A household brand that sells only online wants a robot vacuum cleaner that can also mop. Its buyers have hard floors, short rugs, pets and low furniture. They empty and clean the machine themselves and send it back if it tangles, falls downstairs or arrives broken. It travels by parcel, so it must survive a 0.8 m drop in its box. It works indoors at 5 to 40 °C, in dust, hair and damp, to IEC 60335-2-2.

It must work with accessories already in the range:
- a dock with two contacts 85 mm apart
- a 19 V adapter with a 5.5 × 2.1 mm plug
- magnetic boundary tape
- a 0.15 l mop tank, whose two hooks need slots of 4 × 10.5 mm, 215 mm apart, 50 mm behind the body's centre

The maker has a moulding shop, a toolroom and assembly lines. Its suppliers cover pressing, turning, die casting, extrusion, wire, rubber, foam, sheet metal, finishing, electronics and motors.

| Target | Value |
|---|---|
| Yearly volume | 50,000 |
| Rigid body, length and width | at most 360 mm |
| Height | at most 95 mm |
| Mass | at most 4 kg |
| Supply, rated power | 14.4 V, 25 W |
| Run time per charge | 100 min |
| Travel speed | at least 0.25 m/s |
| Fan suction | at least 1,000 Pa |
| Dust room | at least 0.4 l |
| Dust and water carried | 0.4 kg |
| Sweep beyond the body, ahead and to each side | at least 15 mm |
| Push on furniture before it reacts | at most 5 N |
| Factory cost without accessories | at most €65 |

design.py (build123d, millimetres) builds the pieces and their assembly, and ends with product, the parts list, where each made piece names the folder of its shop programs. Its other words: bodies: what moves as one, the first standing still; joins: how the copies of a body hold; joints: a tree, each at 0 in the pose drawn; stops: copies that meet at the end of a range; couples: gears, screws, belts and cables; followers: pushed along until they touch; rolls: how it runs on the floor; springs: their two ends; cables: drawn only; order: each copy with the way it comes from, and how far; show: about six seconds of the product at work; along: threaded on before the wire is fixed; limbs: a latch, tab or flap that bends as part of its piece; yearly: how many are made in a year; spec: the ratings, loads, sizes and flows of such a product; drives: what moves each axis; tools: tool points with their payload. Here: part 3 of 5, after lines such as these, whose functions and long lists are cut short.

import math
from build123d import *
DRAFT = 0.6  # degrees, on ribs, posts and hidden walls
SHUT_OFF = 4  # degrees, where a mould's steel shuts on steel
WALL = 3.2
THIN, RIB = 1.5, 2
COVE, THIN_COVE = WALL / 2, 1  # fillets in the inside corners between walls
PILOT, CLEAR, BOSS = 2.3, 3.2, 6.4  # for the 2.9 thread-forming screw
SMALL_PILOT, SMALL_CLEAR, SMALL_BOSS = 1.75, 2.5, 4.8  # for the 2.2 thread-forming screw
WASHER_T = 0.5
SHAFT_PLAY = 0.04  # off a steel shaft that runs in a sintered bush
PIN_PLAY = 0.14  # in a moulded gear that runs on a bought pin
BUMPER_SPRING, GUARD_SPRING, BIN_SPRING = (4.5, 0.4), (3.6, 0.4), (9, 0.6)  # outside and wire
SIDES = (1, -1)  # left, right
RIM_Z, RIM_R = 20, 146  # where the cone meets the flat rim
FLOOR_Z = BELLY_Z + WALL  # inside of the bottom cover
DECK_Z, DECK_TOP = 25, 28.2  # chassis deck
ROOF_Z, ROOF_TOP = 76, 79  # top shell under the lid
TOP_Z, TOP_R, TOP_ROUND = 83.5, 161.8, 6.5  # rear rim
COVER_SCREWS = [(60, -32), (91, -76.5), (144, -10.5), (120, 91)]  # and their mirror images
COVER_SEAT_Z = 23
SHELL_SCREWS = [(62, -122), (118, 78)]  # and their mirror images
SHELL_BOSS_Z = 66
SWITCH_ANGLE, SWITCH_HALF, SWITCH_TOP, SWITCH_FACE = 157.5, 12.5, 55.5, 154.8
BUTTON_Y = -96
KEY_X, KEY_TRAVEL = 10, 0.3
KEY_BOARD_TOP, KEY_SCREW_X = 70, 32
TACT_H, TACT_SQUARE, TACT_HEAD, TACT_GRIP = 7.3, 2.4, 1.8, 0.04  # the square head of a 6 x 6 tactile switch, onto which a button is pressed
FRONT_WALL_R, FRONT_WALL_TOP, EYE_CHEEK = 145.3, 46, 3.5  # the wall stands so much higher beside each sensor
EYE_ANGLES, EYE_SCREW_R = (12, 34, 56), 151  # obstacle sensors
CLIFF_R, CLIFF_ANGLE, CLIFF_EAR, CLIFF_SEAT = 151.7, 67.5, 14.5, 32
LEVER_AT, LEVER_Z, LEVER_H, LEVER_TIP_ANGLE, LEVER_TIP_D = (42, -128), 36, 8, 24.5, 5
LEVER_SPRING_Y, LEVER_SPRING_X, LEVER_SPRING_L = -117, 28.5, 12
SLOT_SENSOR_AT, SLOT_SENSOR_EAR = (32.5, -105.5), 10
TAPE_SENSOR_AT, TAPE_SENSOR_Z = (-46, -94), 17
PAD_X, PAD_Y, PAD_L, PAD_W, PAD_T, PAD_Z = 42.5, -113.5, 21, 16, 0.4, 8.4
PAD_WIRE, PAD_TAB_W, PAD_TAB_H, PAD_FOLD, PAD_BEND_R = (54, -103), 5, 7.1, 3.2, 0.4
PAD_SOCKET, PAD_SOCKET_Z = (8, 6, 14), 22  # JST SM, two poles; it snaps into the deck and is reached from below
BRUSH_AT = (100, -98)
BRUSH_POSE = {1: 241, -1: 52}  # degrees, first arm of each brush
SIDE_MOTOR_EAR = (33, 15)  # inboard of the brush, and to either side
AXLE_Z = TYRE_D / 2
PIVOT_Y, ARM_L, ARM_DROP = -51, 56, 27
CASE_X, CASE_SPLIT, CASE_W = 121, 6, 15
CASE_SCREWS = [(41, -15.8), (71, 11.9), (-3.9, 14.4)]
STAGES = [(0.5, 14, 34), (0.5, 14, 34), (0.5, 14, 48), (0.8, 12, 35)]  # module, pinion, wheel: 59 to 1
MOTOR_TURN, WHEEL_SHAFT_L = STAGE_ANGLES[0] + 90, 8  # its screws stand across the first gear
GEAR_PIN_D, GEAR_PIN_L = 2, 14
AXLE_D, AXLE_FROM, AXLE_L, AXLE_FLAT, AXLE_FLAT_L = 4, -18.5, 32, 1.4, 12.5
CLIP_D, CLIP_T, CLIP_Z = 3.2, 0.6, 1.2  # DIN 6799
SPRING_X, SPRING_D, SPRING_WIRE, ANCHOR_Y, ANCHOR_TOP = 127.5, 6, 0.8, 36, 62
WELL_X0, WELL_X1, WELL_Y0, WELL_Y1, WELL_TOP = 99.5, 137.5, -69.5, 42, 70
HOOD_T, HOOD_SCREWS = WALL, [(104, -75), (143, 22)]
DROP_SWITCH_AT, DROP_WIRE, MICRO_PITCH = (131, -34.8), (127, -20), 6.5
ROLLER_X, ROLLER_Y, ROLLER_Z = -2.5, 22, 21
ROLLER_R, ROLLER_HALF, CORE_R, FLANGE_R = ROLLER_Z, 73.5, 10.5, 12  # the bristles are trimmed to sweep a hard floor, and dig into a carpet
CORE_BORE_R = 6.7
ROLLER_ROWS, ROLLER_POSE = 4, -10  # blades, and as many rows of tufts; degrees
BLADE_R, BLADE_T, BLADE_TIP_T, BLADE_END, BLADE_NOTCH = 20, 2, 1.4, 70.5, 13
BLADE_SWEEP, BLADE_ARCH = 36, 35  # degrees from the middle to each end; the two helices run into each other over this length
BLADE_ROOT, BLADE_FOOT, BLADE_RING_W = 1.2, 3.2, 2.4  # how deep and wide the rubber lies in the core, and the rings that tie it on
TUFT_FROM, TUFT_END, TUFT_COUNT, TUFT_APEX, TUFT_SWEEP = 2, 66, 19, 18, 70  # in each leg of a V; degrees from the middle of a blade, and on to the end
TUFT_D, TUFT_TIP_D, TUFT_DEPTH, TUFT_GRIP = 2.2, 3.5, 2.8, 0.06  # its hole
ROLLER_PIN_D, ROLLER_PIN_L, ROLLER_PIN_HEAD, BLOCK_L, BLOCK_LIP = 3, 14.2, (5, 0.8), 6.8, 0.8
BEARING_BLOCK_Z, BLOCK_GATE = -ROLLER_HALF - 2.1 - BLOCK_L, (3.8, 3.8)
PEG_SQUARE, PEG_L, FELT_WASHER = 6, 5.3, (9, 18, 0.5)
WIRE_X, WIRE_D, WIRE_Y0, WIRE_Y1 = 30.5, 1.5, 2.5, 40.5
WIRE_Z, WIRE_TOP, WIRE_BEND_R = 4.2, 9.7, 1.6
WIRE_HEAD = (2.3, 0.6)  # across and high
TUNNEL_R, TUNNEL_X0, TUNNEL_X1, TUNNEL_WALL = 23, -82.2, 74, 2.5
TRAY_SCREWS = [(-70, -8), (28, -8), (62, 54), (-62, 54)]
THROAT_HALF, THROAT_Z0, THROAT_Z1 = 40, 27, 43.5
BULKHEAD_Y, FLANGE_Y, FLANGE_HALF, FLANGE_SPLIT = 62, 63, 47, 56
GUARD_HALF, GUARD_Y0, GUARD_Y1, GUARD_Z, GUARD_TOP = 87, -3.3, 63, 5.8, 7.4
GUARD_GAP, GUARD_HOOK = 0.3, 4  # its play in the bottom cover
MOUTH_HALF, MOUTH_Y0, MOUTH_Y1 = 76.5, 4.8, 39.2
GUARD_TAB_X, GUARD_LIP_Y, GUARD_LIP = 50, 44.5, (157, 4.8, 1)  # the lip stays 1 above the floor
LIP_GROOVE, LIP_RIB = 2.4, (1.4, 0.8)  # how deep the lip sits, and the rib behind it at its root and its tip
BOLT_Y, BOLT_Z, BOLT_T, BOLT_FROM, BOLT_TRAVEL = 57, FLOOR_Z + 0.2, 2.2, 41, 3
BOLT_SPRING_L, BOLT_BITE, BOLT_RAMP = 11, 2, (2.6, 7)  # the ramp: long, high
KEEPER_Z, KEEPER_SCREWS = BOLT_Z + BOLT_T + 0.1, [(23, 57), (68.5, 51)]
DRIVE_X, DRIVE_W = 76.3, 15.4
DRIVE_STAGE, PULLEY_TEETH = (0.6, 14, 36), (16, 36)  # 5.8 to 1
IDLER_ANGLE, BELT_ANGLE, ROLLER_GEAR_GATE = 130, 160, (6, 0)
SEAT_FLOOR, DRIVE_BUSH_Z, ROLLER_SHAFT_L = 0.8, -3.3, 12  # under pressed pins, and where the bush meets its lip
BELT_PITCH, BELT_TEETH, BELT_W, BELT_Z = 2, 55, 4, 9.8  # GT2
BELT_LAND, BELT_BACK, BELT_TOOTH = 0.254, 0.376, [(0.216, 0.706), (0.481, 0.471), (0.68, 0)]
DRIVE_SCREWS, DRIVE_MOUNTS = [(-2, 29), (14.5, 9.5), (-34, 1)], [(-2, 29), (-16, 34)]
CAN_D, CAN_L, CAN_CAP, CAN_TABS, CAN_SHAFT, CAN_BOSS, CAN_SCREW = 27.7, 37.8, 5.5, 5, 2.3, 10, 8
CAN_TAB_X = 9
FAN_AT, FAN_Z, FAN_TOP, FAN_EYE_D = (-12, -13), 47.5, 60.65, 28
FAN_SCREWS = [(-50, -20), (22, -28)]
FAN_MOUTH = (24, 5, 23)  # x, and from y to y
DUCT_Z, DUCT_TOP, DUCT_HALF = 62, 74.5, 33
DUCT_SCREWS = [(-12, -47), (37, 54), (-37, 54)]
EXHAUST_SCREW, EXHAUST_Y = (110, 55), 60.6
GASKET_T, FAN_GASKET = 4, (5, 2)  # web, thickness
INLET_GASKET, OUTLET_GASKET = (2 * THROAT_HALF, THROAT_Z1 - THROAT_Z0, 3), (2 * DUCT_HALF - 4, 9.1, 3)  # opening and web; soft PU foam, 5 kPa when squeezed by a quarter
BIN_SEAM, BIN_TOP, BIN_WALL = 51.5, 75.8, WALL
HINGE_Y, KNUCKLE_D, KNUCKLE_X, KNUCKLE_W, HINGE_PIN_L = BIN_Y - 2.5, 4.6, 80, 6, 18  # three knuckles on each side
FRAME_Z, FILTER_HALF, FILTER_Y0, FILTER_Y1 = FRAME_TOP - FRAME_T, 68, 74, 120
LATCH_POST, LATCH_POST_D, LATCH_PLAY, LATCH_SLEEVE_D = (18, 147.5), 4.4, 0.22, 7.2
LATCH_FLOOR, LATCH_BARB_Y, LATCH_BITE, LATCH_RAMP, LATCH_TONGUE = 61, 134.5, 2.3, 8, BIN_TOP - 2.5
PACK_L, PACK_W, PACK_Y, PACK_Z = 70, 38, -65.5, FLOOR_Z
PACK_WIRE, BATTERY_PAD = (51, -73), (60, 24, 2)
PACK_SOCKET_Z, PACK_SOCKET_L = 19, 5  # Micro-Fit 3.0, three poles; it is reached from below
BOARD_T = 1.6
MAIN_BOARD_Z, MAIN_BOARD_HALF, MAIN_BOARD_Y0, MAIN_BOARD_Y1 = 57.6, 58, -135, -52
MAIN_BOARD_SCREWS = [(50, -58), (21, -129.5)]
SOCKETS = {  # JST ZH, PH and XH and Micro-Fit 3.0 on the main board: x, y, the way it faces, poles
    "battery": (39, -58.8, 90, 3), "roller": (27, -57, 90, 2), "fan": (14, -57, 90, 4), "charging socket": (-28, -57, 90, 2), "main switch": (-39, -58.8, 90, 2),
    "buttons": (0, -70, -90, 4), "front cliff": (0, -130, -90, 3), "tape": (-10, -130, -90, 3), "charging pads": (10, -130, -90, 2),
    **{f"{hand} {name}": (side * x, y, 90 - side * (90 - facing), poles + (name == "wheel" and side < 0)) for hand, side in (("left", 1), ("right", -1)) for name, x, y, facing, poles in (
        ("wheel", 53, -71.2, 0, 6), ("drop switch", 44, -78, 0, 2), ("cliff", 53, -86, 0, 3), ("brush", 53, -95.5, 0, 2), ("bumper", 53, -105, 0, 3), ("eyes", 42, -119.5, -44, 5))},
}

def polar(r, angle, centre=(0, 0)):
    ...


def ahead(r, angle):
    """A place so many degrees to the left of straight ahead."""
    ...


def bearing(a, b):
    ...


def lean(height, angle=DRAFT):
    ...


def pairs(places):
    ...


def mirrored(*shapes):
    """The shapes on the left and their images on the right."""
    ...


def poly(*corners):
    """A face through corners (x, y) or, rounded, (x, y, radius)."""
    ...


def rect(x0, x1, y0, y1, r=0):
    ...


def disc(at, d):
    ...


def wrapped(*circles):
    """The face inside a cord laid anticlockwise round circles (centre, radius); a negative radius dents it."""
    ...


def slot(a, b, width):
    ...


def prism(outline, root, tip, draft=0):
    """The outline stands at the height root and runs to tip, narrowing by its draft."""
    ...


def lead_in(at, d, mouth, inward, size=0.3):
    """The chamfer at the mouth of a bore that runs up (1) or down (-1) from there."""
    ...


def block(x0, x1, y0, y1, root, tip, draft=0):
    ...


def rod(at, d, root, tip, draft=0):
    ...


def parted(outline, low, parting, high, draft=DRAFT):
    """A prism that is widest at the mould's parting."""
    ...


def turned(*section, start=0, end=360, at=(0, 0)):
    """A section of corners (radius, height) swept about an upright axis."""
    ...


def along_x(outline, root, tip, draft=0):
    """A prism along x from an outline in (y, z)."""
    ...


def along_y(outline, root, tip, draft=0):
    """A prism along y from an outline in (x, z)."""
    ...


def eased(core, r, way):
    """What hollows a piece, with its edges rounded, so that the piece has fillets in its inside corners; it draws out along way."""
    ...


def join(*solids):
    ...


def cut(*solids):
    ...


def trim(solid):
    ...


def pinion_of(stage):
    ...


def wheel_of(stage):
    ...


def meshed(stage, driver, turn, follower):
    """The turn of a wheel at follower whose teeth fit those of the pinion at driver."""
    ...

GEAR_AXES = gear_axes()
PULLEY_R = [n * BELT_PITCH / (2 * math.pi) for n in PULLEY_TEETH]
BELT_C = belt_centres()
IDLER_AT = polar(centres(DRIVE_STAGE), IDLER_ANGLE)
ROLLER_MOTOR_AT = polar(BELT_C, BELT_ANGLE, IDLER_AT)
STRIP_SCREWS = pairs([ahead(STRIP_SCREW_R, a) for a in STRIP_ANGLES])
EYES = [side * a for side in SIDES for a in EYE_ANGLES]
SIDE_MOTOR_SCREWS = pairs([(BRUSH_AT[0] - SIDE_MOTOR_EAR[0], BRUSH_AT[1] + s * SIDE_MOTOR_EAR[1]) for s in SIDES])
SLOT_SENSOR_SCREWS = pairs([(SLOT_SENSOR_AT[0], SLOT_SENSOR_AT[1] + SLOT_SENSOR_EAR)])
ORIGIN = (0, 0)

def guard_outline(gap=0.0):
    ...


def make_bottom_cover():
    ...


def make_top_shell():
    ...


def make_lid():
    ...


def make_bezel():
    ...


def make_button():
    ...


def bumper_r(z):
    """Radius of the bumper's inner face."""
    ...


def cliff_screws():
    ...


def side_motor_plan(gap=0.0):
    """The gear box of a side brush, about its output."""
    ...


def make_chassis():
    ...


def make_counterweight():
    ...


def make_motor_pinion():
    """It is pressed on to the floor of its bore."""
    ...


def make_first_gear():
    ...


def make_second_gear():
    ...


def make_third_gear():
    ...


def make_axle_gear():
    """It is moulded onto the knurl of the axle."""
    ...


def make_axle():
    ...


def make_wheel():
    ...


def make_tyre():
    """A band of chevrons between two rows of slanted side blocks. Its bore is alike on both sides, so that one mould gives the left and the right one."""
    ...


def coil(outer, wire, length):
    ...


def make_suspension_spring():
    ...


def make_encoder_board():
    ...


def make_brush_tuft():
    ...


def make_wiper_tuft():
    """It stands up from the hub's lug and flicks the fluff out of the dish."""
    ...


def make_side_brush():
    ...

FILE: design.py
# ---- Roller, its tray and its guard

def tunnel_section():
    return wrapped(((ROLLER_Y, ROLLER_Z), TUNNEL_R), ((ROLLER_Y, -40), TUNNEL_R + lean(ROLLER_Z + 40)))


def tunnel():
    return eased(along_x(tunnel_section(), -100, 100) & block(TUNNEL_X0, TUNNEL_X1 + 0.3, -10, 60, GUARD_TOP - 0.9, 60, DRAFT), THIN_COVE, (0, 0, -1))


def throat():
    return along_y(rect(-THROAT_HALF, THROAT_HALF, THROAT_Z0, THROAT_Z1, 2), BULKHEAD_Y + 3, ROLLER_Y + 4, DRAFT)


def bearing_pocket(foot):
    """Its flared mouth turns the roller's bearing block square."""
    half = [(10.5, foot - 1), (6.2, ROLLER_Z - 4), (6.1, ROLLER_Z + 6.1)]
    return along_x(poly(*((ROLLER_Y + u, z) for u, z in half), *((ROLLER_Y - u, z) for u, z in half[::-1])), -90, TUNNEL_X0 + 2)


def make_roller_tray():
    parting, foot, top = DECK_TOP + 1, GUARD_TOP + 0.1, ROLLER_Z + TUNNEL_R + 2.3
    y0, y1 = ROLLER_Y - TUNNEL_R - TUNNEL_WALL, ROLLER_Y + TUNNEL_R + TUNNEL_WALL
    mounts = [(ROLLER_Y + u, ROLLER_Z + v) for u, v in DRIVE_MOUNTS]
    with BuildPart() as tray:
        with BuildSketch(Plane.YZ.offset(-100)):
            with BuildLine():
                ThreePointArc((y0, parting), (ROLLER_Y, top), (y1, parting))
                Polyline((y1, parting), (y1 - lean(parting - foot), foot), (y0 + lean(parting - foot), foot), (y0, parting))
            make_face()
        extrude(amount=100 + DRIVE_X)
        trim(parted(rect(TUNNEL_X0 - 2.5, 90, -10, 60), 0, parting, 60))
        join(parted(rect(-THROAT_HALF - 2.2, THROAT_HALF + 2.2, ROLLER_Y + 2, FLANGE_Y - 1), THROAT_Z0 - 2, parting, THROAT_Z1 + 2.2),
             parted(rect(-FLANGE_HALF, FLANGE_HALF, FLANGE_Y - 2.4, FLANGE_Y + 3), 20, parting, FLANGE_SPLIT) & block(-60, 60, 0, FLANGE_Y, 0, 90))
        plate = along_x(wrapped(((5.7, ROLLER_Z + 12), 4), ((26, ROLLER_Z + 16), 6), (mounts[0], 4), (mounts[1], 4)), 60, DRIVE_X)
        join(plate & block(TUNNEL_X1, 90, -10, 60, parting, 65, DRAFT))
        join(*(prism(slot((x, y), (x, ROLLER_Y), 8), DECK_TOP, DECK_TOP + 2) for x, y in TRAY_SCREWS), *(rod(at, BOSS, THROAT_Z1 + 1, DUCT_Z, DRAFT) for at in DUCT_SCREWS[1:]))
        cut(tunnel(), throat())
        cut(along_x(wrapped(((ROLLER_Y, ROLLER_Z), 11.15), ((ROLLER_Y, 0), 11.4)), TUNNEL_X1 - 2, 90), bearing_pocket(foot))
        cut(*(block(ROLLER_X + s * GUARD_TAB_X - 6.5, ROLLER_X + s * GUARD_TAB_X + 6.5, y0 - 1, y0 + 4, foot - 1, FLOOR_Z + 3.3, DRAFT) for s in SIDES))
        cut(block(-90, -78, y0 - 1, 2.6, foot - 1, FLOOR_Z + 0.2, DRAFT), block(72.5, 90, y0 - 1, 2.6, foot - 1, FLOOR_Z + 0.2, DRAFT))  # the corners lie on the bottom cover
        cut(*(rod(at, CLEAR, DECK_TOP, DECK_TOP + 2) for at in TRAY_SCREWS), *(rod(at, PILOT, DUCT_Z, THROAT_Z1 + 2, DRAFT) for at in DUCT_SCREWS[1:]), *(along_x(disc(at, SMALL_CLEAR), 70, 80) for at in mounts))
    return tray.part


def drive_outline(grow=0.0):
    return wrapped((ORIGIN, 11.8 + grow), (IDLER_AT, 13.1 + grow), (ROLLER_MOTOR_AT, 13 + grow))


def drive_ears(places, root, tip):
    return [prism(slot(at, polar(5, bearing(at, (-14, 12)), at), 2), root, tip, DRAFT) + rod(at, 5.4, root, tip, DRAFT) for at in places]


def make_drive_case():
    ears = list(dict.fromkeys(DRIVE_SCREWS + DRIVE_MOUNTS))
    with BuildPart() as case:
        join(prism(drive_outline(1.7), 0, DRIVE_W, DRAFT), *drive_ears(ears, 0, DRIVE_W), rod(ORIGIN, 22, 0, DRIVE_BUSH_Z - 0.9, DRAFT))
        cut(eased(prism(drive_outline(), 2, DRIVE_W + 1, -DRAFT), THIN_COVE, (0, 0, 1)))
        join(rod(ORIGIN, 21, 1, 3.6), rod(IDLER_AT, 6, 1, 3.7))
        cut(rod(ORIGIN, 17.94, DRIVE_BUSH_Z, 5), rod(ORIGIN, 14, -5, 5), lead_in(ORIGIN, 17.94, 3.6, -1), rod(IDLER_AT, 2.97, SEAT_FLOOR, 5), lead_in(IDLER_AT, 2.97, 3.7, -1))
        cut(rod(ROLLER_MOTOR_AT, CAN_BOSS + 0.1, -1, 3), *(rod(polar(s * CAN_SCREW, 90, ROLLER_MOTOR_AT), 2.8, -1, 3) for s in SIDES))
        cut(*(rod(polar(s * CAN_SCREW, 90, ROLLER_MOTOR_AT), 5.4, THIN, 3) for s in SIDES))
        cut(*(rod(at, SMALL_PILOT + 0.25, DRIVE_W, 0, 0.55) for at in ears))
    return case.part


def make_drive_cover():
    with BuildPart() as cover:
        join(prism(drive_outline(1.5), DRIVE_W, DRIVE_W + 1.8), *drive_ears(DRIVE_SCREWS, DRIVE_W, DRIVE_W + 1.8))
        join(rod(IDLER_AT, 6, DRIVE_W, 14.4), rod(IDLER_AT, 6, DRIVE_W, DRIVE_W + 2.6), rod(ORIGIN, 3, DRIVE_W, 8.5, DRAFT))
        cut(rod(IDLER_AT, 3.06, 14, SEAT_FLOOR + 16.2), lead_in(IDLER_AT, 3.06, 14.4, 1), *(rod(at, SMALL_CLEAR, DRIVE_W, DRIVE_W + 2) for at in DRIVE_SCREWS))
    return cover.part


def pulley_outline(teeth):
    """Grooves for a GT2 belt; the first lies on +x."""
    r = teeth * BELT_PITCH / (2 * math.pi) - BELT_LAND
    with BuildSketch() as outline:
        Circle(r)
        with PolarLocations(r - 0.15, teeth):
            Circle(0.66, mode=Mode.SUBTRACT)
    return outline.sketch


def make_motor_pulley():
    with BuildPart() as pulley:
        join(rod(ORIGIN, 7, 6.4, BELT_Z - 0.3, -DRAFT), prism(pulley_outline(PULLEY_TEETH[0]), BELT_Z - 0.3, BELT_Z + BELT_W + 0.2), rod(ORIGIN, 12.5, BELT_Z + BELT_W + 0.2, BELT_Z + BELT_W + 1.1))
        cut(rod(ORIGIN, CAN_SHAFT - 0.05, 0, ROLLER_SHAFT_L), lead_in(ORIGIN, CAN_SHAFT - 0.05, 6.4, 1))  # it is pressed on to the floor of its bore
    return pulley.part


def make_idler_pulley():
    top = BELT_Z + BELT_W + 0.5
    with BuildPart() as pulley:
        join(prism(pinion_of(DRIVE_STAGE), 3.8, BELT_Z - 1.2), rod(ORIGIN, 25, BELT_Z - 1.2, BELT_Z - 0.3), prism(pulley_outline(PULLEY_TEETH[1]), BELT_Z - 0.3, top))
        cut(rod(ORIGIN, 17.5, top, BELT_Z + 0.6, 2) - rod(ORIGIN, 6.6, top, BELT_Z, -2), rod(ORIGIN, 3 + PIN_PLAY, 0, 20))
    return pulley.part


def make_roller_gear():
    with BuildPart() as wheel:
        join(prism(wheel_of(DRIVE_STAGE), DRIVE_BUSH_Z + 8.2, 8.3), rod(ORIGIN, 11.8, DRIVE_BUSH_Z, DRIVE_BUSH_Z + 8.2), rod(ORIGIN, 11.8, DRIVE_BUSH_Z, -4, 10))
        half = PEG_SQUARE / 2 + 0.15
        cut(block(-half, half, -half, half, -4, 6.4, 0.55), prism(rect(-3.7, 3.7, -3.7, 3.7), -4, -3.3, 45))
        cut(rod(ROLLER_GEAR_GATE, 3.4, 8.3, 7.7, 10))  # the gate lies sunk in it
    return wheel.part


def belt_point(s, h):
    """The point that lies s along the belt, clockwise from the top of the motor pulley, and h outside its pitch line."""
    r1, r2 = PULLEY_R
    a = math.asin((r1 - r2) / BELT_C)
    run, wrap = BELT_C * math.cos(a), r2 * (math.pi - 2 * a)
    if s < run:
        return (r1 + h) * math.sin(a) + s * math.cos(a), (r1 + h) * math.cos(a) - s * math.sin(a)
    if s < run + wrap:
        return polar(r2 + h, math.degrees(math.pi / 2 - a - (s - run) / r2), (BELT_C, 0))
    if s < 2 * run + wrap:
        s -= run + wrap
        return BELT_C + (r2 + h) * math.sin(a) - s * math.cos(a), -(r2 + h) * math.cos(a) - s * math.sin(a)
    return polar(r1 + h, math.degrees(a - math.pi / 2 - (s - 2 * run - wrap) / r1))


def make_belt():
    half = [(u, -BELT_LAND - depth) for u, depth in BELT_TOOTH]
    with BuildPart() as belt:
        with BuildSketch():
            add(wrapped((ORIGIN, PULLEY_R[0] + BELT_BACK), ((BELT_C, 0), PULLEY_R[1] + BELT_BACK)))
            add(poly(*(belt_point((k + 0.5) * BELT_PITCH + u, h) for k in range(BELT_TEETH) for u, h in [(-u, h) for u, h in half[::-1]] + half)), mode=Mode.SUBTRACT)
        extrude(amount=BELT_W)
    return belt.part


def blade_angle(z):
    """How far a blade has turned at z: two opposed helices that meet in an arch. Its ends lead, so that it gathers the dirt toward the throat."""
    return BLADE_SWEEP * ((math.hypot(z, BLADE_ARCH) - BLADE_ARCH) / (math.hypot(BLADE_END, BLADE_ARCH) - BLADE_ARCH) - 0.5)


def wound(section, end=BLADE_END, stations=13):
    """A section (radius, across) that follows a blade from end to end."""
    heights = [end * (2 * k / (stations - 1) - 1) for k in range(stations)]
    return Solid.make_loft([Pos(0, 0, z) * Rot(0, 0, blade_angle(z)) * Wire.make_polygon(section) for z in heights])


def blade_foot(r):
    """A point on the flank of a blade's foot, which flares so that the core's groove draws all along its helix."""
    return r, BLADE_FOOT / 2 + (r - CORE_R) * math.tan(math.radians(BLADE_SWEEP / 2 + 6))


def blade_rings(outer):
    floor, half = CORE_R - BLADE_ROOT - 0.2, BLADE_RING_W / 2
    flank = [(floor, half - 0.3), (CORE_R, half), *([(outer, half)] if outer > CORE_R else [])]
    return [Pos(0, 0, s * z) * turned(*((r, -u) for r, u in flank), *flank[::-1]) for s in SIDES for z in (WIRE_X, BLADE_END - half)]


def blades():
    """Each has its foot in the core, a haunch, and a fin that tapers."""
    shoulder = blade_foot(CORE_R + 0.1)
    half = [blade_foot(CORE_R - BLADE_ROOT), shoulder, (shoulder[0] + shoulder[1] - BLADE_T / 2, BLADE_T / 2), (BLADE_R, BLADE_TIP_T / 2)]
    blade = wound([*half, *((r, -u) for r, u in half[::-1])], BLADE_END - 0.4)
    return [Rot(0, 0, k * 360 / ROLLER_ROWS) * blade for k in range(ROLLER_ROWS)]


def tuft_rows():
    """Angle and distance from the middle for each pair of tufts: a V whose apex lies close to each blade, with gaps for the guard's wires."""
    legs = [TUFT_FROM + (TUFT_END - TUFT_FROM) * k / (TUFT_COUNT - 1) for k in range(TUFT_COUNT)]
    return [(row * 360 / ROLLER_ROWS + blade_angle(0) + TUFT_APEX + TUFT_SWEEP * z / TUFT_END, z) for row in range(ROLLER_ROWS) for z in legs if abs(z - WIRE_X) > TUFT_D]


def tuft_seats():
    """The floors of the tufts' holes, with z outward."""
    return [Rot(0, 0, angle) * Pos(CORE_R - TUFT_DEPTH, 0, s * z) * Rot(0, 90, 0) for angle, z in tuft_rows() for s in SIDES]


def core_section(hollow):
    h, bore = ROLLER_HALF, CORE_BORE_R
    return poly((bore, -h), (FLANGE_R, -h + 0.3), (FLANGE_R, -h + 2.5), (CORE_R, -h + 2.8), (CORE_R, h - 2.8), (FLANGE_R, h - 2.5), (FLANGE_R, h - 0.3), (0, h),
                *([(0, h - 2.4), (bore - lean(2 * h - 2.4, 0.55), h - 2.4)] if hollow else [(0, -h)]))


def make_roller_core(drilled=True, hollow=True):
    h, peg = ROLLER_HALF, PEG_SQUARE / 2
    with BuildPart() as core:
        with BuildSketch(Plane.XZ):
            add(core_section(hollow))
        revolve(axis=Axis.Z)
        join(block(-peg, peg, -peg, peg, h - 1, h + PEG_L))
        chamfer(core.faces().sort_by(Axis.Z)[-1].edges(), 0.7)
        if hollow:
            cut(*blade_rings(FLANGE_R + 0.5))  # the room for the rubber
            cut(*blades())
            cut(rod(ORIGIN, 2.6, h - 3, h + PEG_L - 2))
        if drilled:
            hole = turned((0, -0.3 * TUFT_D), (TUFT_D / 2, 0), (TUFT_D / 2, TUFT_DEPTH + 1), (0, TUFT_DEPTH + 1))
            cut(*(seat * hole for seat in tuft_seats()))
    return core.part


def make_roller_cap():
    r = CORE_BORE_R
    with BuildPart() as cap:
        with BuildSketch(Plane.XZ):
            add(poly((1.78, 0), (3.2, 0), (3.4, 0.6), (11, 0.6), (11, 1.9), (r - 0.05, 1.9), (r - 0.12, 7.6), (r - 0.5, 8), (r - 1.6, 8), (r - 1.7, 2.4), (3.3, 2.4), (3.2, 10.4), (0, 10.4), (0, 9), (1.46, 9), (1.46, 0.3)))
        revolve(axis=Axis.Z)
    return cap.part


def make_roller_pin():
    """Its head keeps the bearing block on the roller."""
    r, (across, high) = (ROLLER_PIN_D - SHAFT_PLAY) / 2, ROLLER_PIN_HEAD
    with BuildPart() as pin:
        with BuildSketch(Plane.XZ):
            add(poly((0, -high), (across / 2, -high), (across / 2, 0), (r, 0), (r, ROLLER_PIN_L - 0.3), (r - 0.3, ROLLER_PIN_L), (0, ROLLER_PIN_L)))
        revolve(axis=Axis.Z)
    return pin.part


def make_bearing_block():
    with BuildPart() as holder:
        add(prism(rect(-6, 6, -6, 6, 2), 0, BLOCK_L, DRAFT))
        cut(rod(ORIGIN, 5.95, 0, BLOCK_L - BLOCK_LIP), lead_in(ORIGIN, 5.95, 0, 1), rod(ORIGIN, 3.6, 0, BLOCK_L))
        cut(rod(BLOCK_GATE, 2.4, 0, 0.5, 10))  # the gate lies sunk in it
    return holder.part


def make_roller_blade():
    """Four blades and the rings that tie them, moulded onto the core. Each is notched in the middle and for the guard's wires."""
    with BuildPart() as blade:
        join(*(Rot(0, 0, 180 / ROLLER_ROWS) * fin for fin in blades()), *blade_rings(CORE_R))
        cut(*(turned((BLADE_NOTCH, z - w), (BLADE_R + 1, z - w - 0.2), (BLADE_R + 1, z + w + 0.2), (BLADE_NOTCH, z + w)) for z, w in ((-WIRE_X, 1.5), (0, 1.1), (WIRE_X, 1.5))))
    return blade.part


def make_roller_tuft():
    r, tip = (TUFT_D + TUFT_GRIP) / 2, TUFT_TIP_D / 2
    length = math.sqrt(ROLLER_R ** 2 - tip ** 2) - CORE_R + TUFT_DEPTH
    with BuildPart() as bristles:
        with BuildSketch(Plane.XZ):
            add(poly((0, 0), (r, 0), (r, TUFT_DEPTH), (tip, length), (0, length)))
        revolve(axis=Axis.Z)
    return bristles.part


def mouth_bevel():
    """Room for the bristles behind the edges of the guard's mouth."""
    edge, back = GUARD_Z + 0.4, 1.4
    return along_x(poly((MOUTH_Y0, edge), (MOUTH_Y1, edge), (MOUTH_Y1 + back, GUARD_TOP), (MOUTH_Y0 - back, GUARD_TOP)), 1 - MOUTH_HALF, MOUTH_HALF - 1)


def make_guard():
    with BuildPart() as guard:
        with BuildSketch(Plane.XY.offset(GUARD_Z)):
            add(guard_outline())
            add(rect(-MOUTH_HALF, MOUTH_HALF, MOUTH_Y0, MOUTH_Y1, 1), mode=Mode.SUBTRACT)
            add(mirrored(rect(BOLT_FROM - BOLT_TRAVEL + 0.05, BOLT_FROM + 14, BOLT_Y - 4.5, BOLT_Y + 4.3, 0.5)), mode=Mode.SUBTRACT)
        extrude(amount=GUARD_TOP - GUARD_Z)
        chamfer(guard.faces().sort_by(Axis.Z)[0].outer_wire().edges(), 0.8)
        cut(mouth_bevel())
        half, low, behind, (root, tip) = GUARD_LIP[0] / 2, GUARD_Z - LIP_GROOVE, GUARD_LIP_Y + GUARD_LIP[2], LIP_RIB
        ramp = along_x(poly((MOUTH_Y1 + 0.4, GUARD_Z), (GUARD_LIP_Y, GUARD_Z), (GUARD_LIP_Y, low), (GUARD_LIP_Y - 0.6, low)), -half, half)
        join(ramp.cut(*mirrored(block(WIRE_X - 1, WIRE_X + 1, MOUTH_Y1, WIRE_Y1 + 0.9, 0, GUARD_Z))))  # it rides over edges
        join(along_x(poly((behind, GUARD_Z), (behind + root, GUARD_Z), (behind + tip, low), (behind, low)), -half, half))  # the rubber lip sits in the groove between the ramp and this rib, which takes its drag
        rim_y = BOLT_Y - 4.7
        join(block(-GUARD_HALF, GUARD_HALF, rim_y, GUARD_Y1, GUARD_TOP, BOLT_Z - 0.1, DRAFT) - block(THIN - GUARD_HALF, GUARD_HALF - THIN, 0, BOLT_Y + 4.5, GUARD_TOP, BOLT_Z, -DRAFT))  # the rim that locates it in the cover
        hook = GUARD_Y0 - GUARD_GAP - GUARD_HOOK
        tab = poly((GUARD_Y0, GUARD_TOP), (-1.2, GUARD_TOP), (-1.3, FLOOR_Z + 1.9), (hook, FLOOR_Z + 1.9), (hook, FLOOR_Z + 0.6), (hook + 0.6, FLOOR_Z + 0.1), (GUARD_Y0 - 0.05, FLOOR_Z + 0.1))
        rails = [block(BOLT_FROM + 15, GUARD_HALF - 0.2, BOLT_Y + s * 3.9 - 0.8, BOLT_Y + s * 3.9 + 0.8, GUARD_TOP, KEEPER_Z, DRAFT) for s in SIDES]
        bed = block(BOLT_FROM + 16.2, BOLT_FROM + 17.8, BOLT_Y - 4, BOLT_Y + 4, GUARD_TOP, BOLT_Z - 0.1, DRAFT)
        cheeks = [block(BOLT_FROM - BOLT_SPRING_L - 1, BOLT_FROM - 5.5, BOLT_Y + s * 2.8 - 0.7, BOLT_Y + s * 2.8 + 0.7, GUARD_TOP, KEEPER_Z, DRAFT) for s in SIDES]
        join(*mirrored(along_x(tab, GUARD_TAB_X - 6, GUARD_TAB_X + 6) & block(GUARD_TAB_X - 6, GUARD_TAB_X + 6, -9, 0, GUARD_TOP, 20, SHUT_OFF), *rails, bed, *cheeks, block(BOLT_FROM - BOLT_SPRING_L - 1.6, BOLT_FROM - BOLT_SPRING_L + 0.04, BOLT_Y - 3.4, BOLT_Y + 3.4, GUARD_TOP, KEEPER_Z, DRAFT)))
        legs = pairs([(WIRE_X, WIRE_Y0), (WIRE_X, WIRE_Y1)])
        join(*(rod(at, SMALL_BOSS, GUARD_TOP, KEEPER_Z, DRAFT) for at in pairs(KEEPER_SCREWS)), *(rod(at, 3.3, GUARD_Z + 0.2, WIRE_TOP) for at in legs))
        idle = BEARING_BLOCK_Z
        join(block(idle + 2.2, idle + 4.2, ROLLER_Y - 3.5, ROLLER_Y + 3.5, GUARD_TOP, ROLLER_Z - 6.1, DRAFT), block(idle - 2.1, idle - 0.1, ROLLER_Y - 5, ROLLER_Y + 5, GUARD_TOP, ROLLER_Z - 2.5, DRAFT))  # hold the roller's bearing block
        cut(*(rod(at, SMALL_PILOT, KEEPER_Z, GUARD_TOP, DRAFT) for at in pairs(KEEPER_SCREWS)), *(rod(at, WIRE_D + 0.1, GUARD_Z, WIRE_TOP) for at in legs))
    return guard.part


def make_guard_wire(ends=WIRE_HEAD):
    """Its ends are riveted over behind the guard."""
    with BuildPart() as wire:
        with BuildLine(Plane.YZ):
            FilletPolyline((WIRE_Y0, WIRE_TOP), (WIRE_Y0, WIRE_Z), (WIRE_Y1, WIRE_Z), (WIRE_Y1, WIRE_TOP), radius=WIRE_BEND_R)
        with BuildSketch(Plane.XY.offset(WIRE_TOP)):
            with Locations((0, WIRE_Y0)):
                Circle(WIRE_D / 2)
        sweep()
        join(*(rod((0, y), ends[0], WIRE_TOP, WIRE_TOP + ends[1]) for y in (WIRE_Y0, WIRE_Y1)))
    return wire.part


def make_guard_lip():
    with BuildPart() as lip:
        with BuildSketch():
            Rectangle(*GUARD_LIP[:2], align=(Align.CENTER, Align.MIN))
        extrude(amount=GUARD_LIP[2])
    return lip.part


def make_guard_latch():
    top, end, (run, rise) = BOLT_Z + BOLT_T, GUARD_HALF + GUARD_GAP + BOLT_BITE, BOLT_RAMP
    with BuildPart() as latch:
        with BuildSketch(Plane.XZ):  # the bolt
            add(poly((BOLT_FROM, BOLT_Z), (end, BOLT_Z), (end, BOLT_Z + 0.5), (end - run, BOLT_Z + 0.5 + rise), (end - run - 1.2, BOLT_Z + 0.5 + rise), (end - run - 1.4, top), (BOLT_FROM, top)))
        extrude(amount=3, both=True)
        trim(parted(rect(0, 2 * end, -3, 3), 0, BOLT_Z + 0.5, 30))
        join(prism(rect(BOLT_FROM, BOLT_FROM + 4, -3.9, 3.9, 1), top, GUARD_Z + 0.3, 1))
        join(block(BOLT_FROM + 10, BOLT_FROM + 15, -3.9, 3.9, BOLT_Z, top))  # stops against the rails
    return latch.part


def make_latch_keeper():
    with BuildPart() as keeper:
        with BuildSketch(Plane.XY.offset(KEEPER_Z)):
            add(rect(5 - GUARD_HALF, GUARD_HALF - 5, 48, BOLT_Y + 4.2, 2))
            with Locations(*pairs(KEEPER_SCREWS)):
                Circle(SMALL_CLEAR / 2, mode=Mode.SUBTRACT)
        extrude(amount=1.3)
    return keeper.part


def make_guard_spring():
    return coil(*GUARD_SPRING, BOLT_SPRING_L)


def make_bin_spring():
    return coil(*BIN_SPRING, TOP_Z - WALL - LATCH_FLOOR - BIN_WALL)


def make_bumper_spring():
    return coil(*BUMPER_SPRING, LEVER_SPRING_L)


def lever_tip():
    """Middle of the left lever's nose, from its pivot."""
    x, y = ahead(bumper_r(LEVER_Z + LEVER_H / 2) - LEVER_TIP_D / 2, LEVER_TIP_ANGLE)
    return x - LEVER_AT[0], y - LEVER_AT[1]


def make_bumper_lever():
    half, tail, seat = LEVER_H / 2, SLOT_SENSOR_AT[1] - LEVER_AT[1], LEVER_SPRING_X + LEVER_SPRING_L - LEVER_AT[0]
    flag = poly((0, tail - 0.7), (0, tail + 0.7), (-7, tail + 1.7), (-7, tail + 0.3))  # it cuts the sensor's beam at half stroke
    with BuildPart() as lever:
        with BuildSketch() as plan:
            Circle(4.6)
            add([slot(ORIGIN, lever_tip(), 2.8), disc(lever_tip(), LEVER_TIP_D), rect(seat, -seat, 0, tail + 0.7), flag])
        add(parted(plan.sketch, -half, 0, half))
        join(along_x(disc((LEVER_SPRING_Y - LEVER_AT[1], 0), 3.2), seat + 0.5, seat - 2.5, 8))
        cut(rod(ORIGIN, 5.25, -half, half), rod(lever_tip(), 1.8, -half, half))
    return lever.part


# ---- Air path

def duct_room():
    """The suction duct's passage, which narrows away from its mouth."""
    x, y = FAN_AT
    plan = poly((x - 18.4, y - 19, 12), (x + 18.4, y - 19, 12), (x + 19, y + 5), (DUCT_HALF - 1.6, BULKHEAD_Y - 6), (DUCT_HALF - 1.4, BULKHEAD_Y + 3), (1.4 - DUCT_HALF, BULKHEAD_Y + 3))
    return eased(prism(plan, DUCT_Z, DUCT_TOP) & along_y(rect(-60, 60, DUCT_Z + THIN, DUCT_TOP - THIN), BULKHEAD_Y + 3, y - 25, 0.55), THIN_COVE, (0, 1, 0))


def make_suction_duct():
    x, y = FAN_AT
    with BuildPart() as duct:
        plan = poly((x - 20.2, y - 20.8, 13.8), (x + 20.2, y - 20.8, 13.8), (x + 20.8, y + 4.6), (DUCT_HALF + 0.3, BULKHEAD_Y - 6.4), (DUCT_HALF + 0.4, FLANGE_Y - 1), (-DUCT_HALF - 0.4, FLANGE_Y - 1))
        join(prism(plan, DUCT_Z, DUCT_TOP, DRAFT), parted(rect(-FLANGE_HALF, FLANGE_HALF, FLANGE_Y - 2, FLANGE_Y + 3), FLANGE_SPLIT + 0.2, DUCT_Z + 1, BIN_TOP) & block(-60, 60, 0, FLANGE_Y, 0, 90))
        join(prism(slot(DUCT_SCREWS[0], (x, y - 16), 8), DUCT_Z, DUCT_Z + 2), *(prism(slot(at, (at[0] * 0.8, at[1]), 8), DUCT_Z, DUCT_Z + 2) for at in DUCT_SCREWS[1:]))
        cut(duct_room(), rod(FAN_AT, FAN_EYE_D, DUCT_Z, DUCT_Z + 4), *(rod(at, CLEAR, DUCT_Z, DUCT_Z + 2) for at in DUCT_SCREWS))
    return duct.part


def exhaust_plan(inset, past):
    x, y0, y1 = FAN_MOUTH
    far = 103 + past
    y0, y1 = y0 - 2.4 + inset, y1 + 2.4 - inset
    return poly((x - 2 - past, y0), (38 - inset * 0.4, y0), (76 - inset * 0.4, WELL_Y1 + 3.3 + inset), (far, WELL_Y1 + 3.3 + inset), (far, EXHAUST_Y - inset),
                (60 + inset * 0.4, EXHAUST_Y - inset), (28 + inset * 0.4, y1), (x - 2 - past, y1))


def make_exhaust_duct():
    with BuildPart() as duct:
        add(prism(exhaust_plan(0, 0), FAN_Z, ROOF_Z - 0.2, DRAFT))
        cut(eased(prism(exhaust_plan(2.2, 2), FAN_Z + 1.6, ROOF_Z, -DRAFT), THIN_COVE, (0, 0, 1)), block(15, FAN_MOUTH[0] + 2, -5, 35, DUCT_Z - 0.5, ROOF_Z + 1, -DRAFT))
        join(prism(slot((100, EXHAUST_SCREW[1]), EXHAUST_SCREW, 8), FAN_Z, FAN_Z + 1.6))
        cut(rod(EXHAUST_SCREW, CLEAR, FAN_Z, FAN_Z + 2))
    return duct.part


def gasket(length, height, web):
    with BuildPart() as foam:
        with BuildSketch():
            RectangleRounded(length + 2 * web, height + 2 * web, web)
            RectangleRounded(length, height, 1, mode=Mode.SUBTRACT)
        extrude(amount=GASKET_T)
    return foam.part


def make_inlet_gasket():
    return gasket(*INLET_GASKET)


def make_outlet_gasket():
    return gasket(*OUTLET_GASKET)


def make_fan_gasket():
    web, thickness = FAN_GASKET
    return sleeve(FAN_EYE_D, FAN_EYE_D + 2 * web, thickness)


def make_felt_washer():
    return sleeve(*FELT_WASHER)

def make_battery_pad():
    with BuildPart() as foam:
        with BuildSketch():
            RectangleRounded(*BATTERY_PAD[:2], 2)
        extrude(amount=BATTERY_PAD[2])
    return foam.part


# ---- Charging pads and boards

def make_charging_pad(folded=True):
    """Its two tabs pass through the bottom cover and are folded over behind it."""
    half, r, back = PAD_L / 2, PAD_BEND_R, FLOOR_Z - PAD_Z + PAD_T
    inner, outer = half - PAD_T, r + PAD_T
    tip = [(half, back + PAD_T, outer), (half - PAD_FOLD, back + PAD_T), (half - PAD_FOLD, back), (inner, back, r)] if folded else [(half, PAD_TAB_H), (inner, PAD_TAB_H)]
    with BuildPart() as pad:
        with BuildSketch():
            RectangleRounded(PAD_L - 2 * outer, PAD_W, 1)
        extrude(amount=PAD_T)
        join(*mirrored(along_y(poly((half - 2, PAD_T), (half - 2, 0), (half, 0, outer), *tip, (inner, PAD_T, r)), -PAD_TAB_W / 2, PAD_TAB_W / 2)))
    return pad.part


def main_board_corners():
    x, y0, y1 = MAIN_BOARD_HALF, MAIN_BOARD_Y0, MAIN_BOARD_Y1
    return [(-x, y1), (-x, -110), (-34, y0), (34, y0), (x, -110), (x, y1)]


def make_main_board():
    with BuildPart() as board:
        with BuildSketch():
            add(poly(*main_board_corners()))
            with Locations(*pairs(MAIN_BOARD_SCREWS)):
                Circle(CLEAR / 2, mode=Mode.SUBTRACT)
            with Locations(*((SOCKETS[name][0], SOCKETS[name][1] + 2.16) for name in ("battery", "main switch"))):  # pegs of the Micro-Fit sockets
                Circle(1.5, mode=Mode.SUBTRACT)
        extrude(amount=BOARD_T)
    return board.part


KEY_BOARD_L, KEY_BOARD_W = 2 * KEY_SCREW_X + 8, 27


def make_button_board():
    with BuildPart() as board:
        with BuildSketch():
            Rectangle(KEY_BOARD_L, KEY_BOARD_W)
            with Locations((KEY_SCREW_X, 0), (-KEY_SCREW_X, 0)):
                Circle(1.35, mode=Mode.SUBTRACT)
        extrude(amount=BOARD_T)
    return board.part


# ---- Bought parts

def pan_screw(d, length, head_d, head_h, tip_l, tip_d):
    with BuildPart() as screw:
        with BuildSketch(Plane.XZ):
            add(poly((0, -length), (tip_d / 2, -length), (d / 2, tip_l - length), (d / 2, 0), (head_d / 2, 0), (head_d / 2, head_h, head_h * 0.5), (0, head_h)))
        revolve(axis=Axis.Z)
        with BuildSketch(Plane.XY.offset(head_h)):
            Rectangle(d, d * 0.22)
            Rectangle(d * 0.22, d)
        extrude(amount=-head_h * 0.6, mode=Mode.SUBTRACT)
    return screw.part


def make_screw():
    return pan_screw(2.9, 9.5, 5.5, 2.4, 2.3, 0.6)


def make_long_screw():
    return pan_screw(2.9, 16, 5.5, 2.4, 2.3, 0.6)


def make_small_screw():
    return pan_screw(2.2, 6.5, 4.2, 1.8, 1.8, 0.4)


def make_switch_screw():
    return pan_screw(1.8, 10, 3.4, 1.5, 1.4, 0.4)


def make_motor_screw():
    return pan_screw(2.5, 4, 5, 2.1, 0.3, 1.9)


def make_brush_screw():
    return pan_screw(3, 6, 5.6, 2.4, 0.4, 2.3)


def sleeve(bore, outside, length):
    with BuildPart() as part:
        with BuildSketch():
            Circle(outside / 2)
            Circle(bore / 2, mode=Mode.SUBTRACT)
        extrude(amount=length)
    return part.part


def dowel(d, length):
    with BuildPart() as pin:
        Cylinder(d / 2, length, align=(Align.CENTER, Align.CENTER, Align.MIN))
        chamfer(pin.edges().filter_by(GeomType.CIRCLE), d / 10)
    return pin.part


def make_e_clip():
    with BuildPart() as clip:
        with BuildSketch():
            Circle(3.5)
            Circle(CLIP_D / 2, mode=Mode.SUBTRACT)
            add(poly((0, -1.35), (1.2, -1.35), (4, -1.8), (4, 1.8), (1.2, 1.35), (0, 1.35)), mode=Mode.SUBTRACT)
        extrude(amount=CLIP_T)
    return clip.part


def make_can_motor():
    with BuildPart() as motor:
        add(rod(ORIGIN, CAN_D, 0, CAN_CAP - CAN_L))
        fillet(motor.faces().sort_by(Axis.Z)[-1].edges(), 0.9)
        join(rod(ORIGIN, CAN_D - 1, CAN_CAP - CAN_L, -CAN_L), rod(ORIGIN, CAN_BOSS, 0, 2), rod(ORIGIN, CAN_BOSS, -CAN_L, -CAN_L - CAN_TABS / 2))
        join(*(block(s * CAN_TAB_X - 0.2, s * CAN_TAB_X + 0.2, -1.4, 1.4, -CAN_L, -CAN_L - CAN_TABS) for s in SIDES))
        cut(rod(ORIGIN, CAN_SHAFT + 0.04, 3, -CAN_L - CAN_TABS), *(rod((s * CAN_SCREW, 0), 2.5, 0, -3) for s in SIDES))
        cut(*(block(-4.5, 4.5, s * 12.6 - 1.5, s * 12.6 + 1.5, -30.5, -28) for s in SIDES))  # cooling slots
    return motor.part


def motor_shaft(front, rear):
    with BuildPart() as shaft:
        add(rod(ORIGIN, CAN_SHAFT, front, -CAN_L - rear))
        chamfer(shaft.edges().filter_by(GeomType.CIRCLE), 0.2)
    return shaft.part


def make_side_gearmotor():
    """Its output turns about z; the motor stands toward -x."""
    u, v = SIDE_MOTOR_EAR
    with BuildPart() as unit:
        join(prism(side_motor_plan(), DECK_TOP, 40), rod(ORIGIN, 14, DECK_TOP, 19.5), rod((-21, 0), 31, 40, 56), rod((-21, 0), 30, 56, 59.5))
        join(*(prism(slot((-u, s * v), (-21, 0), 7), DECK_TOP, DECK_TOP + 2) for s in SIDES), *(block(-21.2, -20.8, s * 9 - 1.2, s * 9 + 1.2, 59.5, 62) for s in SIDES))
        cut(rod(ORIGIN, 8.06, 19, 34), *(rod((-u, s * v), CLEAR, DECK_TOP, DECK_TOP + 2) for s in SIDES))
    return unit.part


def make_side_output():
    with BuildPart() as shaft:
        join(rod(ORIGIN, 8, 18, 33.95), block(-2.5, 2.5, -2.5, 2.5, 13.2, 18))
        cut(rod(ORIGIN, 3, 13.2, 20))
    return shaft.part


def scroll(inset, past):
    x, y0, y1 = FAN_MOUTH
    return disc((FAN_AT[0] - 1.5, FAN_AT[1] + 3), 64 - 2 * inset) + rect(FAN_AT[0], x + past, y0 + inset, y1 - inset)


def make_fan():
    with BuildPart() as fan:
        join(prism(scroll(0, -2.2), FAN_Z, FAN_TOP), rod(FAN_AT, 24, FAN_Z, 36), *(prism(slot(at, FAN_AT, 8), FAN_Z, FAN_Z + 2) for at in FAN_SCREWS))
        x, y0, y1 = FAN_MOUTH
        join(along_x(poly((y0, FAN_Z + 1.7, THIN_COVE), (y1 - 0.4, FAN_Z + 1.7, THIN_COVE), (y1 - 0.4, FAN_TOP), (y0, FAN_TOP)), x - 3, x + 3))
        cut(prism(disc((FAN_AT[0] - 1.5, FAN_AT[1] + 3), 61.6), FAN_Z + 1.2, FAN_TOP - 1.2), block(FAN_AT[0], FAN_MOUTH[0] + 4, FAN_MOUTH[1] + 1.2, FAN_MOUTH[2] - 1.6, FAN_Z + 2.7, FAN_TOP - 1.2))
        cut(rod(FAN_AT, FAN_EYE_D, FAN_TOP - 2, FAN_TOP), rod(FAN_AT, 3.04, 38, FAN_Z + 2), *(rod(at, CLEAR, FAN_Z, FAN_Z + 2) for at in FAN_SCREWS))
    return fan.part


def make_impeller():
    with BuildPart() as wheel:
        join(rod(ORIGIN, 52, FAN_Z + 1.7, FAN_Z + 2.9), rod(ORIGIN, 3, 38.05, FAN_Z + 2), rod(ORIGIN, 9, FAN_Z + 2.9, FAN_Z + 7, 25))
        with BuildSketch(Plane.XY.offset(FAN_Z + 2.9)):
            with PolarLocations(0, 9):
                add(poly((11, -0.5), (18, 4.5), (22, 12.6), (21.2, 13.2), (17.2, 5.2), (10.5, 0.4)))
        extrude(amount=FAN_TOP - FAN_Z - 4.7)
    return wheel.part


def make_battery():
    with BuildPart() as pack:
        with BuildSketch(Plane.YZ):
            RectangleRounded(PACK_W, PACK_W, 9)
        extrude(amount=PACK_L / 2, both=True)
        fillet(pack.faces().filter_by(Axis.X).edges(), 1.5)
        y, z, mouth = PACK_WIRE[1] - PACK_Y, PACK_SOCKET_Z - PACK_Z - PACK_W / 2, PACK_L / 2 + PACK_SOCKET_L
        join(along_x(rect(y - 5, y + 5, z - 2.9, z + 2.9), PACK_L / 2, mouth))
        cut(along_x(rect(y - 4.2, y + 4.2, z - 2.1, z + 2.1), PACK_L / 2, mouth))
    return pack.part


def make_pad_socket():
    """Its mouth, with a key, is at z = 0; its shoulder lies on the deck, and two wings catch under it."""
    (length, width, height), seat = PAD_SOCKET, DECK_TOP - PAD_SOCKET_Z
    x, y, under = length / 2, width / 2, DECK_Z - PAD_SOCKET_Z - 0.05
    with BuildPart() as socket:
        join(block(-x, x, -y, y, 0, height), block(-x - 1, x + 1, -y, y, seat, seat + 1))
        join(*mirrored(along_y(poly((x, 0.5), (x + 0.5, under), (x, under)), -1.5, 1.5)))
        cut(block(0.8 - x, x - 0.8, 0.8 - y, y - 1.8, 0, 6), block(-1, 1, 0, y - 0.8, 0, 6))
    return socket.part


def make_cliff_sensor():
    with BuildPart() as sensor:
        join(prism(rect(-11, 11, -3.2, 3.2, 2.6), 18.4, CLIFF_SEAT + 1.5), prism(slot((6, 0), (CLIFF_EAR, 0), 5), CLIFF_SEAT, CLIFF_SEAT + 1.5))
        join(*(prism(rect(min(s * 0.4, s * 10), max(s * 0.4, s * 10), -2.4, 2.4, 1.6), 18.4, 17.6) for s in SIDES))  # lenses
        cut(rod((CLIFF_EAR, 0), SMALL_CLEAR, CLIFF_SEAT, CLIFF_SEAT + 2))
    return sensor.part


def make_obstacle_sensor():
    """It looks toward -y, and its screw stands at the origin."""
    with BuildPart() as sensor:
        join(block(-7.5, 7.5, 3, 9, 0, 10), prism(slot(ORIGIN, (0, 4), 5), 0, 1.5), *(along_y(disc((s * 4.9, 6), 4.4), 3, 0.5, 8) for s in SIDES))
        cut(rod(ORIGIN, SMALL_CLEAR, 0, 2))
    return sensor.part


def make_slot_sensor():
    with BuildPart() as sensor:
        join(block(-2.5, 2.5, -5.5, 5.5, 0, 12), prism(slot((0, 4), (0, SLOT_SENSOR_EAR), 5), 0, 1.5))
        cut(block(-3, 3, -2.8, 2.4, 3, 13), rod((0, SLOT_SENSOR_EAR), SMALL_CLEAR, 0, 2))
    return sensor.part


def make_tape_sensor():
    with BuildPart() as sensor:
        join(prism(rect(-4, 14, -4, 4, 1), 0, -1.5), block(5, 13, -3, 3, -1.5, -4))
        cut(rod(ORIGIN, SMALL_CLEAR, 0, -2))
    return sensor.part


MICRO_HINGE, MICRO_T, MICRO_LIFT = (-5.4, 5.3), 5.8, 12.5


def make_drop_switch():
    with BuildPart() as case:
        join(block(-6.4, 6.4, -1.5, 5, 0, MICRO_T), *(block(x - 0.25, x + 0.25, -5, -1.5, 2.3, 3.5) for x in (-5.08, 0, 5.08)))
        cut(*(rod((s * MICRO_PITCH / 2, 0), 2, 0, MICRO_T) for s in SIDES), block(-2.75, -0.25, 2.2, 5, 2.05, 3.75), rod(MICRO_HINGE, 1.3, 1.2, 4.6))
    return case.part


def make_drop_switch_lever():
    with BuildPart() as lever:
        join(rod(MICRO_HINGE, 1.2, 1.3, 4.5), Pos(*MICRO_HINGE) * Rot(0, 0, MICRO_LIFT) * block(0, 10.8, -0.15, 0.15, 1.3, 4.5), along_y(disc((-1.5, MICRO_T / 2), 1.6), 4, 6.05))
    return lever.part


def make_main_switch():
    with BuildPart() as housing:
        add(prism(rect(-7.5, 7.5, -5.25, 5.25, 1), 0, 1.5))
        chamfer(housing.faces().sort_by(Axis.Z)[-1].edges(), 0.5)
        join(block(-6.6, 6.6, -4.1, 4.1, 0, -10.5), *mirrored(along_y(poly((6.55, -1.8), (7.3, -2), (6.55, -6.8)), -1.9, 1.9)), *(block(x - 0.4, x + 0.4, -1.4, 1.4, -10.5, -16.5) for x in (0, 5)))
        cut(block(-5.6, 5.6, -3.4, 3.4, -4, 2), along_y(disc((0, 0.75), 1.3), -3.85, 3.85))
    return housing.part


def make_main_switch_rocker():
    with BuildPart() as rocker:
        with BuildSketch(Plane(Location((0, 0, 0.75), (0, -11, 0)) * Plane.XZ.location)):
            Circle(5.45)
            add(poly((0, 1.05), (5.45, 2.1), (5.45, -2), (-5.45, -2), (-5.45, 2.1)), mode=Mode.INTERSECT)
        extrude(amount=3.25, both=True)
        join(along_y(disc((0, 0.75), 1.2), -3.8, 3.8))
    return rocker.part


def make_charging_socket():
    with BuildPart() as socket:
        join(rod(ORIGIN, 10, 0, 2), rod(ORIGIN, 8, 0, -8), rod(ORIGIN, 6.5, -8, -13))
        cut(rod(ORIGIN, 5.7, 2, -7) - rod(ORIGIN, 2, 0, -7))
    return socket.part


def make_socket_nut():
    with BuildPart() as nut:
        with BuildSketch():
            RegularPolygon(6.5, 6, major_radius=False)
            Circle(4, mode=Mode.SUBTRACT)
        extrude(amount=4)
    return nut.part


def make_tact_switch():
    with BuildPart() as body:
        join(block(-3, 3, -3, 3, 0, 3.5), *(block(-4.5, 4.5, s * 2.25 - 0.35, s * 2.25 + 0.35, 0, 0.3) for s in SIDES))
        cut(rod(ORIGIN, 3.7, 2.7 - KEY_TRAVEL, 4))
    return body.part


def make_tact_plunger():
    half = TACT_SQUARE / 2
    with BuildPart() as plunger:
        join(rod(ORIGIN, 3.5, 2.7, TACT_H - TACT_HEAD - 0.6), block(-half, half, -half, half, 4, TACT_H))
        chamfer(plunger.faces().sort_by(Axis.Z)[-1].edges(), 0.15)
    return plunger.part


# ---- Places

FLIP = Rot(180, 0, 0)
DRIVE = Plane((DRIVE_X, ROLLER_Y, ROLLER_Z), x_dir=(0, 1, 0), z_dir=(1, 0, 0)).location
ROLLER = Plane((ROLLER_X, ROLLER_Y, ROLLER_Z), x_dir=(0, 1, 0), z_dir=(1, 0, 0)).location
GUARD = Pos(ROLLER_X, 0, 0)
SWITCH_PANEL = Rot(0, 0, SWITCH_ANGLE)
ENCODER_Z = -CAN_L - CAN_TABS / 2
BELT_TURN = bearing(ROLLER_MOTOR_AT, IDLER_AT)


def on_arm(side, at=ORIGIN, z=0.0, turn=0.0):
    """A place in a wheel module's own frame."""
    return Plane((side * CASE_X, PIVOT_Y, AXLE_Z), x_dir=(0, 1, 0), z_dir=(side, 0, 0)).location * Pos(at[0], side * at[1], z) * Rot(0, 0, side * turn)


def gear_turns():
    turns = [0]
    for k, stage in enumerate(STAGES):
        turns.append(meshed(stage, GEAR_AXES[k], turns[-1], GEAR_AXES[k + 1]))
    return turns


def on_gear(side, k, z):
    return on_arm(side, GEAR_AXES[k], z, gear_turns()[k])


def pulley_turn(s, centre):
    """The turn that puts a groove under the belt's tooth number s."""
    return BELT_TURN + bearing(centre, belt_point((s + 0.5) * BELT_PITCH, 0))


IDLER_TURN = pulley_turn(22, (BELT_C, 0))
ROLLER_TURN = ROLLER_POSE + meshed(DRIVE_STAGE, IDLER_AT, IDLER_TURN, ORIGIN) % (360 / DRIVE_STAGE[2])
SPUN = ROLLER * Rot(0, 0, ROLLER_TURN)


def on_encoder(side):
    return on_arm(side, z=ENCODER_Z, turn=MOTOR_TURN - 90 + 90 * side) * FLIP


def on_brush(side, turn=0):
    return Pos(side * BRUSH_AT[0], BRUSH_AT[1]) * Rot(0, 0, BRUSH_POSE[side] + turn)


def on_panel(z):
    return SWITCH_PANEL * Plane((SWITCH_FACE, 0, z), x_dir=(0, 1, 0), z_dir=(1, 0, 0)).location


def on_drop_switch(side):
    """The lever faces forward, its free end toward the lug."""
    x, y = DROP_SWITCH_AT
    return Pos(x, y, WELL_TOP - MICRO_T) * Rot(0, 0, 180) if side > 0 else Pos(-x, y, WELL_TOP) * FLIP


def toward(origin, way):
    return Plane(origin, z_dir=way).location


def facing_rear(y, z, tilt=0.0):
    return Pos(0, y, z) * Rot(tilt - 90, 0, 0)


def spot(place, x=0.0, y=0.0, z=0.0):
    return [round(v, 3) for v in (place * Pos(x, y, z)).position]


# The thread-forming screws, each group with the places of its heads
SCREWS = {
    "tray": [Pos(*at, DECK_TOP + 2) for at in TRAY_SCREWS],
    "side drives": [Pos(*at, DECK_TOP + 2) for at in SIDE_MOTOR_SCREWS],
    "levers": [Pos(*at, LEVER_Z + LEVER_H / 2 + 0.2 + WASHER_T) for at in pairs([LEVER_AT])],
    "hoods": [Pos(*at, WELL_TOP + HOOD_T) for at in pairs(HOOD_SCREWS)],
    "fan": [Pos(*at, FAN_Z + 2) for at in FAN_SCREWS],
    "exhaust": [Pos(*EXHAUST_SCREW, FAN_Z + 1.6)],
    "duct": [Pos(*at, DUCT_Z + 2) for at in DUCT_SCREWS],
    "board": [Pos(*at, MAIN_BOARD_Z + BOARD_T) for at in pairs(MAIN_BOARD_SCREWS)],
    "shell": [Pos(*at, SHELL_BOSS_Z - 2.4) * FLIP for at in pairs(SHELL_SCREWS)],
    "cover": [Pos(*at, COVER_SEAT_Z) * FLIP for at in pairs(COVER_SCREWS)],
}
SMALL_SCREWS = {
    "left case": [on_arm(1, at, CASE_SPLIT + 1.8) for at in CASE_SCREWS],
    "right case": [on_arm(-1, at, CASE_SPLIT + 1.8) for at in CASE_SCREWS],
    "drive cover": [DRIVE * Pos(*at, DRIVE_W + 1.8) for at in DRIVE_SCREWS],
    "drive": [DRIVE * Pos(*at, TUNNEL_X1 + lean(ROLLER_Z + at[1] - DECK_TOP - 1) - DRIVE_X - 0.02) * FLIP for at in DRIVE_MOUNTS],
    "cliffs": [Pos(*at, CLIFF_SEAT + 1.5) for at in cliff_screws()],
    "eyes": [Pos(*ahead(EYE_SCREW_R, a), FRONT_WALL_TOP + 1.5) for a in EYES],
    "slots": [Pos(*at, DECK_TOP + 1.5) for at in SLOT_SENSOR_SCREWS],
    "anchors": [Pos(*at, ANCHOR_TOP + WASHER_T) for at in pairs([(SPRING_X, ANCHOR_Y)])],
    "tape": [Pos(*TAPE_SENSOR_AT, TAPE_SENSOR_Z - 1.5) * FLIP],
    "keys": [Pos(s * KEY_SCREW_X, BUTTON_Y, KEY_BOARD_TOP - BOARD_T) * FLIP for s in SIDES],
    "keeper": [GUARD * Pos(*at, KEEPER_Z + 1.3) for at in pairs(KEEPER_SCREWS)],
    "strip": [Pos(*at, RIM_Z + 1.2) * FLIP for at in STRIP_SCREWS],
    "latch": [Pos(*at, LATCH_FLOOR - WASHER_T) * FLIP for at in pairs([LATCH_POST])],
}

if __name__ == "__main__":
    screw, small_screw, motor_screw, brush_screw, e_clip = make_screw(), make_small_screw(), make_motor_screw(), make_brush_screw(), make_e_clip()
    can_motor, wheel_shaft, pinion, magnet, encoder = make_can_motor(), motor_shaft(WHEEL_SHAFT_L, 9), make_motor_pinion(), sleeve(CAN_SHAFT + 0.03, 14, 2), make_encoder_board()
    first_gear, second_gear, third_gear, axle_gear, axle = make_first_gear(), make_second_gear(), make_third_gear(), make_axle_gear(), make_axle()
    gear_pin, axle_bush, wheel, tyre, wheel_spring = dowel(GEAR_PIN_D, GEAR_PIN_L), sleeve(AXLE_D, 8, 4), make_wheel(), make_tyre(), make_suspension_spring()
    drop_switch, drop_lever, washer, small_washer = make_drop_switch(), make_drop_switch_lever(), sleeve(3.2, 7, WASHER_T), sleeve(2.7, 6, WASHER_T)
    gearmotor, output, side_brush, brush_tuft, wiper = make_side_gearmotor(), make_side_output(), make_side_brush(), make_brush_tuft(), make_wiper_tuft()
    bristles, felt, wire, latch, guard_spring = make_roller_tuft(), make_felt_washer(), make_guard_wire(), make_guard_latch(), make_guard_spring()
    lever, bumper_spring, slot_sensor, cliff_sensor, eye = make_bumper_lever(), make_bumper_spring(), make_slot_sensor(), make_cliff_sensor(), make_obstacle_sensor()
    button, tact, plunger, pad, bin_spring = make_button(), make_tact_switch(), make_tact_plunger(), make_charging_pad(), make_bin_spring()
    plate, long_screw = make_counterweight(), make_long_screw()
    switch_screw, hinge_pin, filter_y = make_switch_screw(), dowel(2, HINGE_PIN_L), (FILTER_Y0 + FILTER_Y1) / 2
    assembly = Compound(children=[
        Location() * make_chassis(),  # Chassis-1
        Location() * make_bottom_cover(),  # Bottom cover-1
        Location() * make_top_shell(),  # Top shell-1
        Location() * make_lid(),  # Lid-1
        Pos(0, BUTTON_Y) * make_bezel(),  # Bezel-1
        *[Pos(0, BUTTON_Y) * Rot(0, 0, a) * button for a in (0, 180)],  # Button
        Pos(0, BUTTON_Y, KEY_BOARD_TOP - BOARD_T) * make_button_board(),  # Button board-1
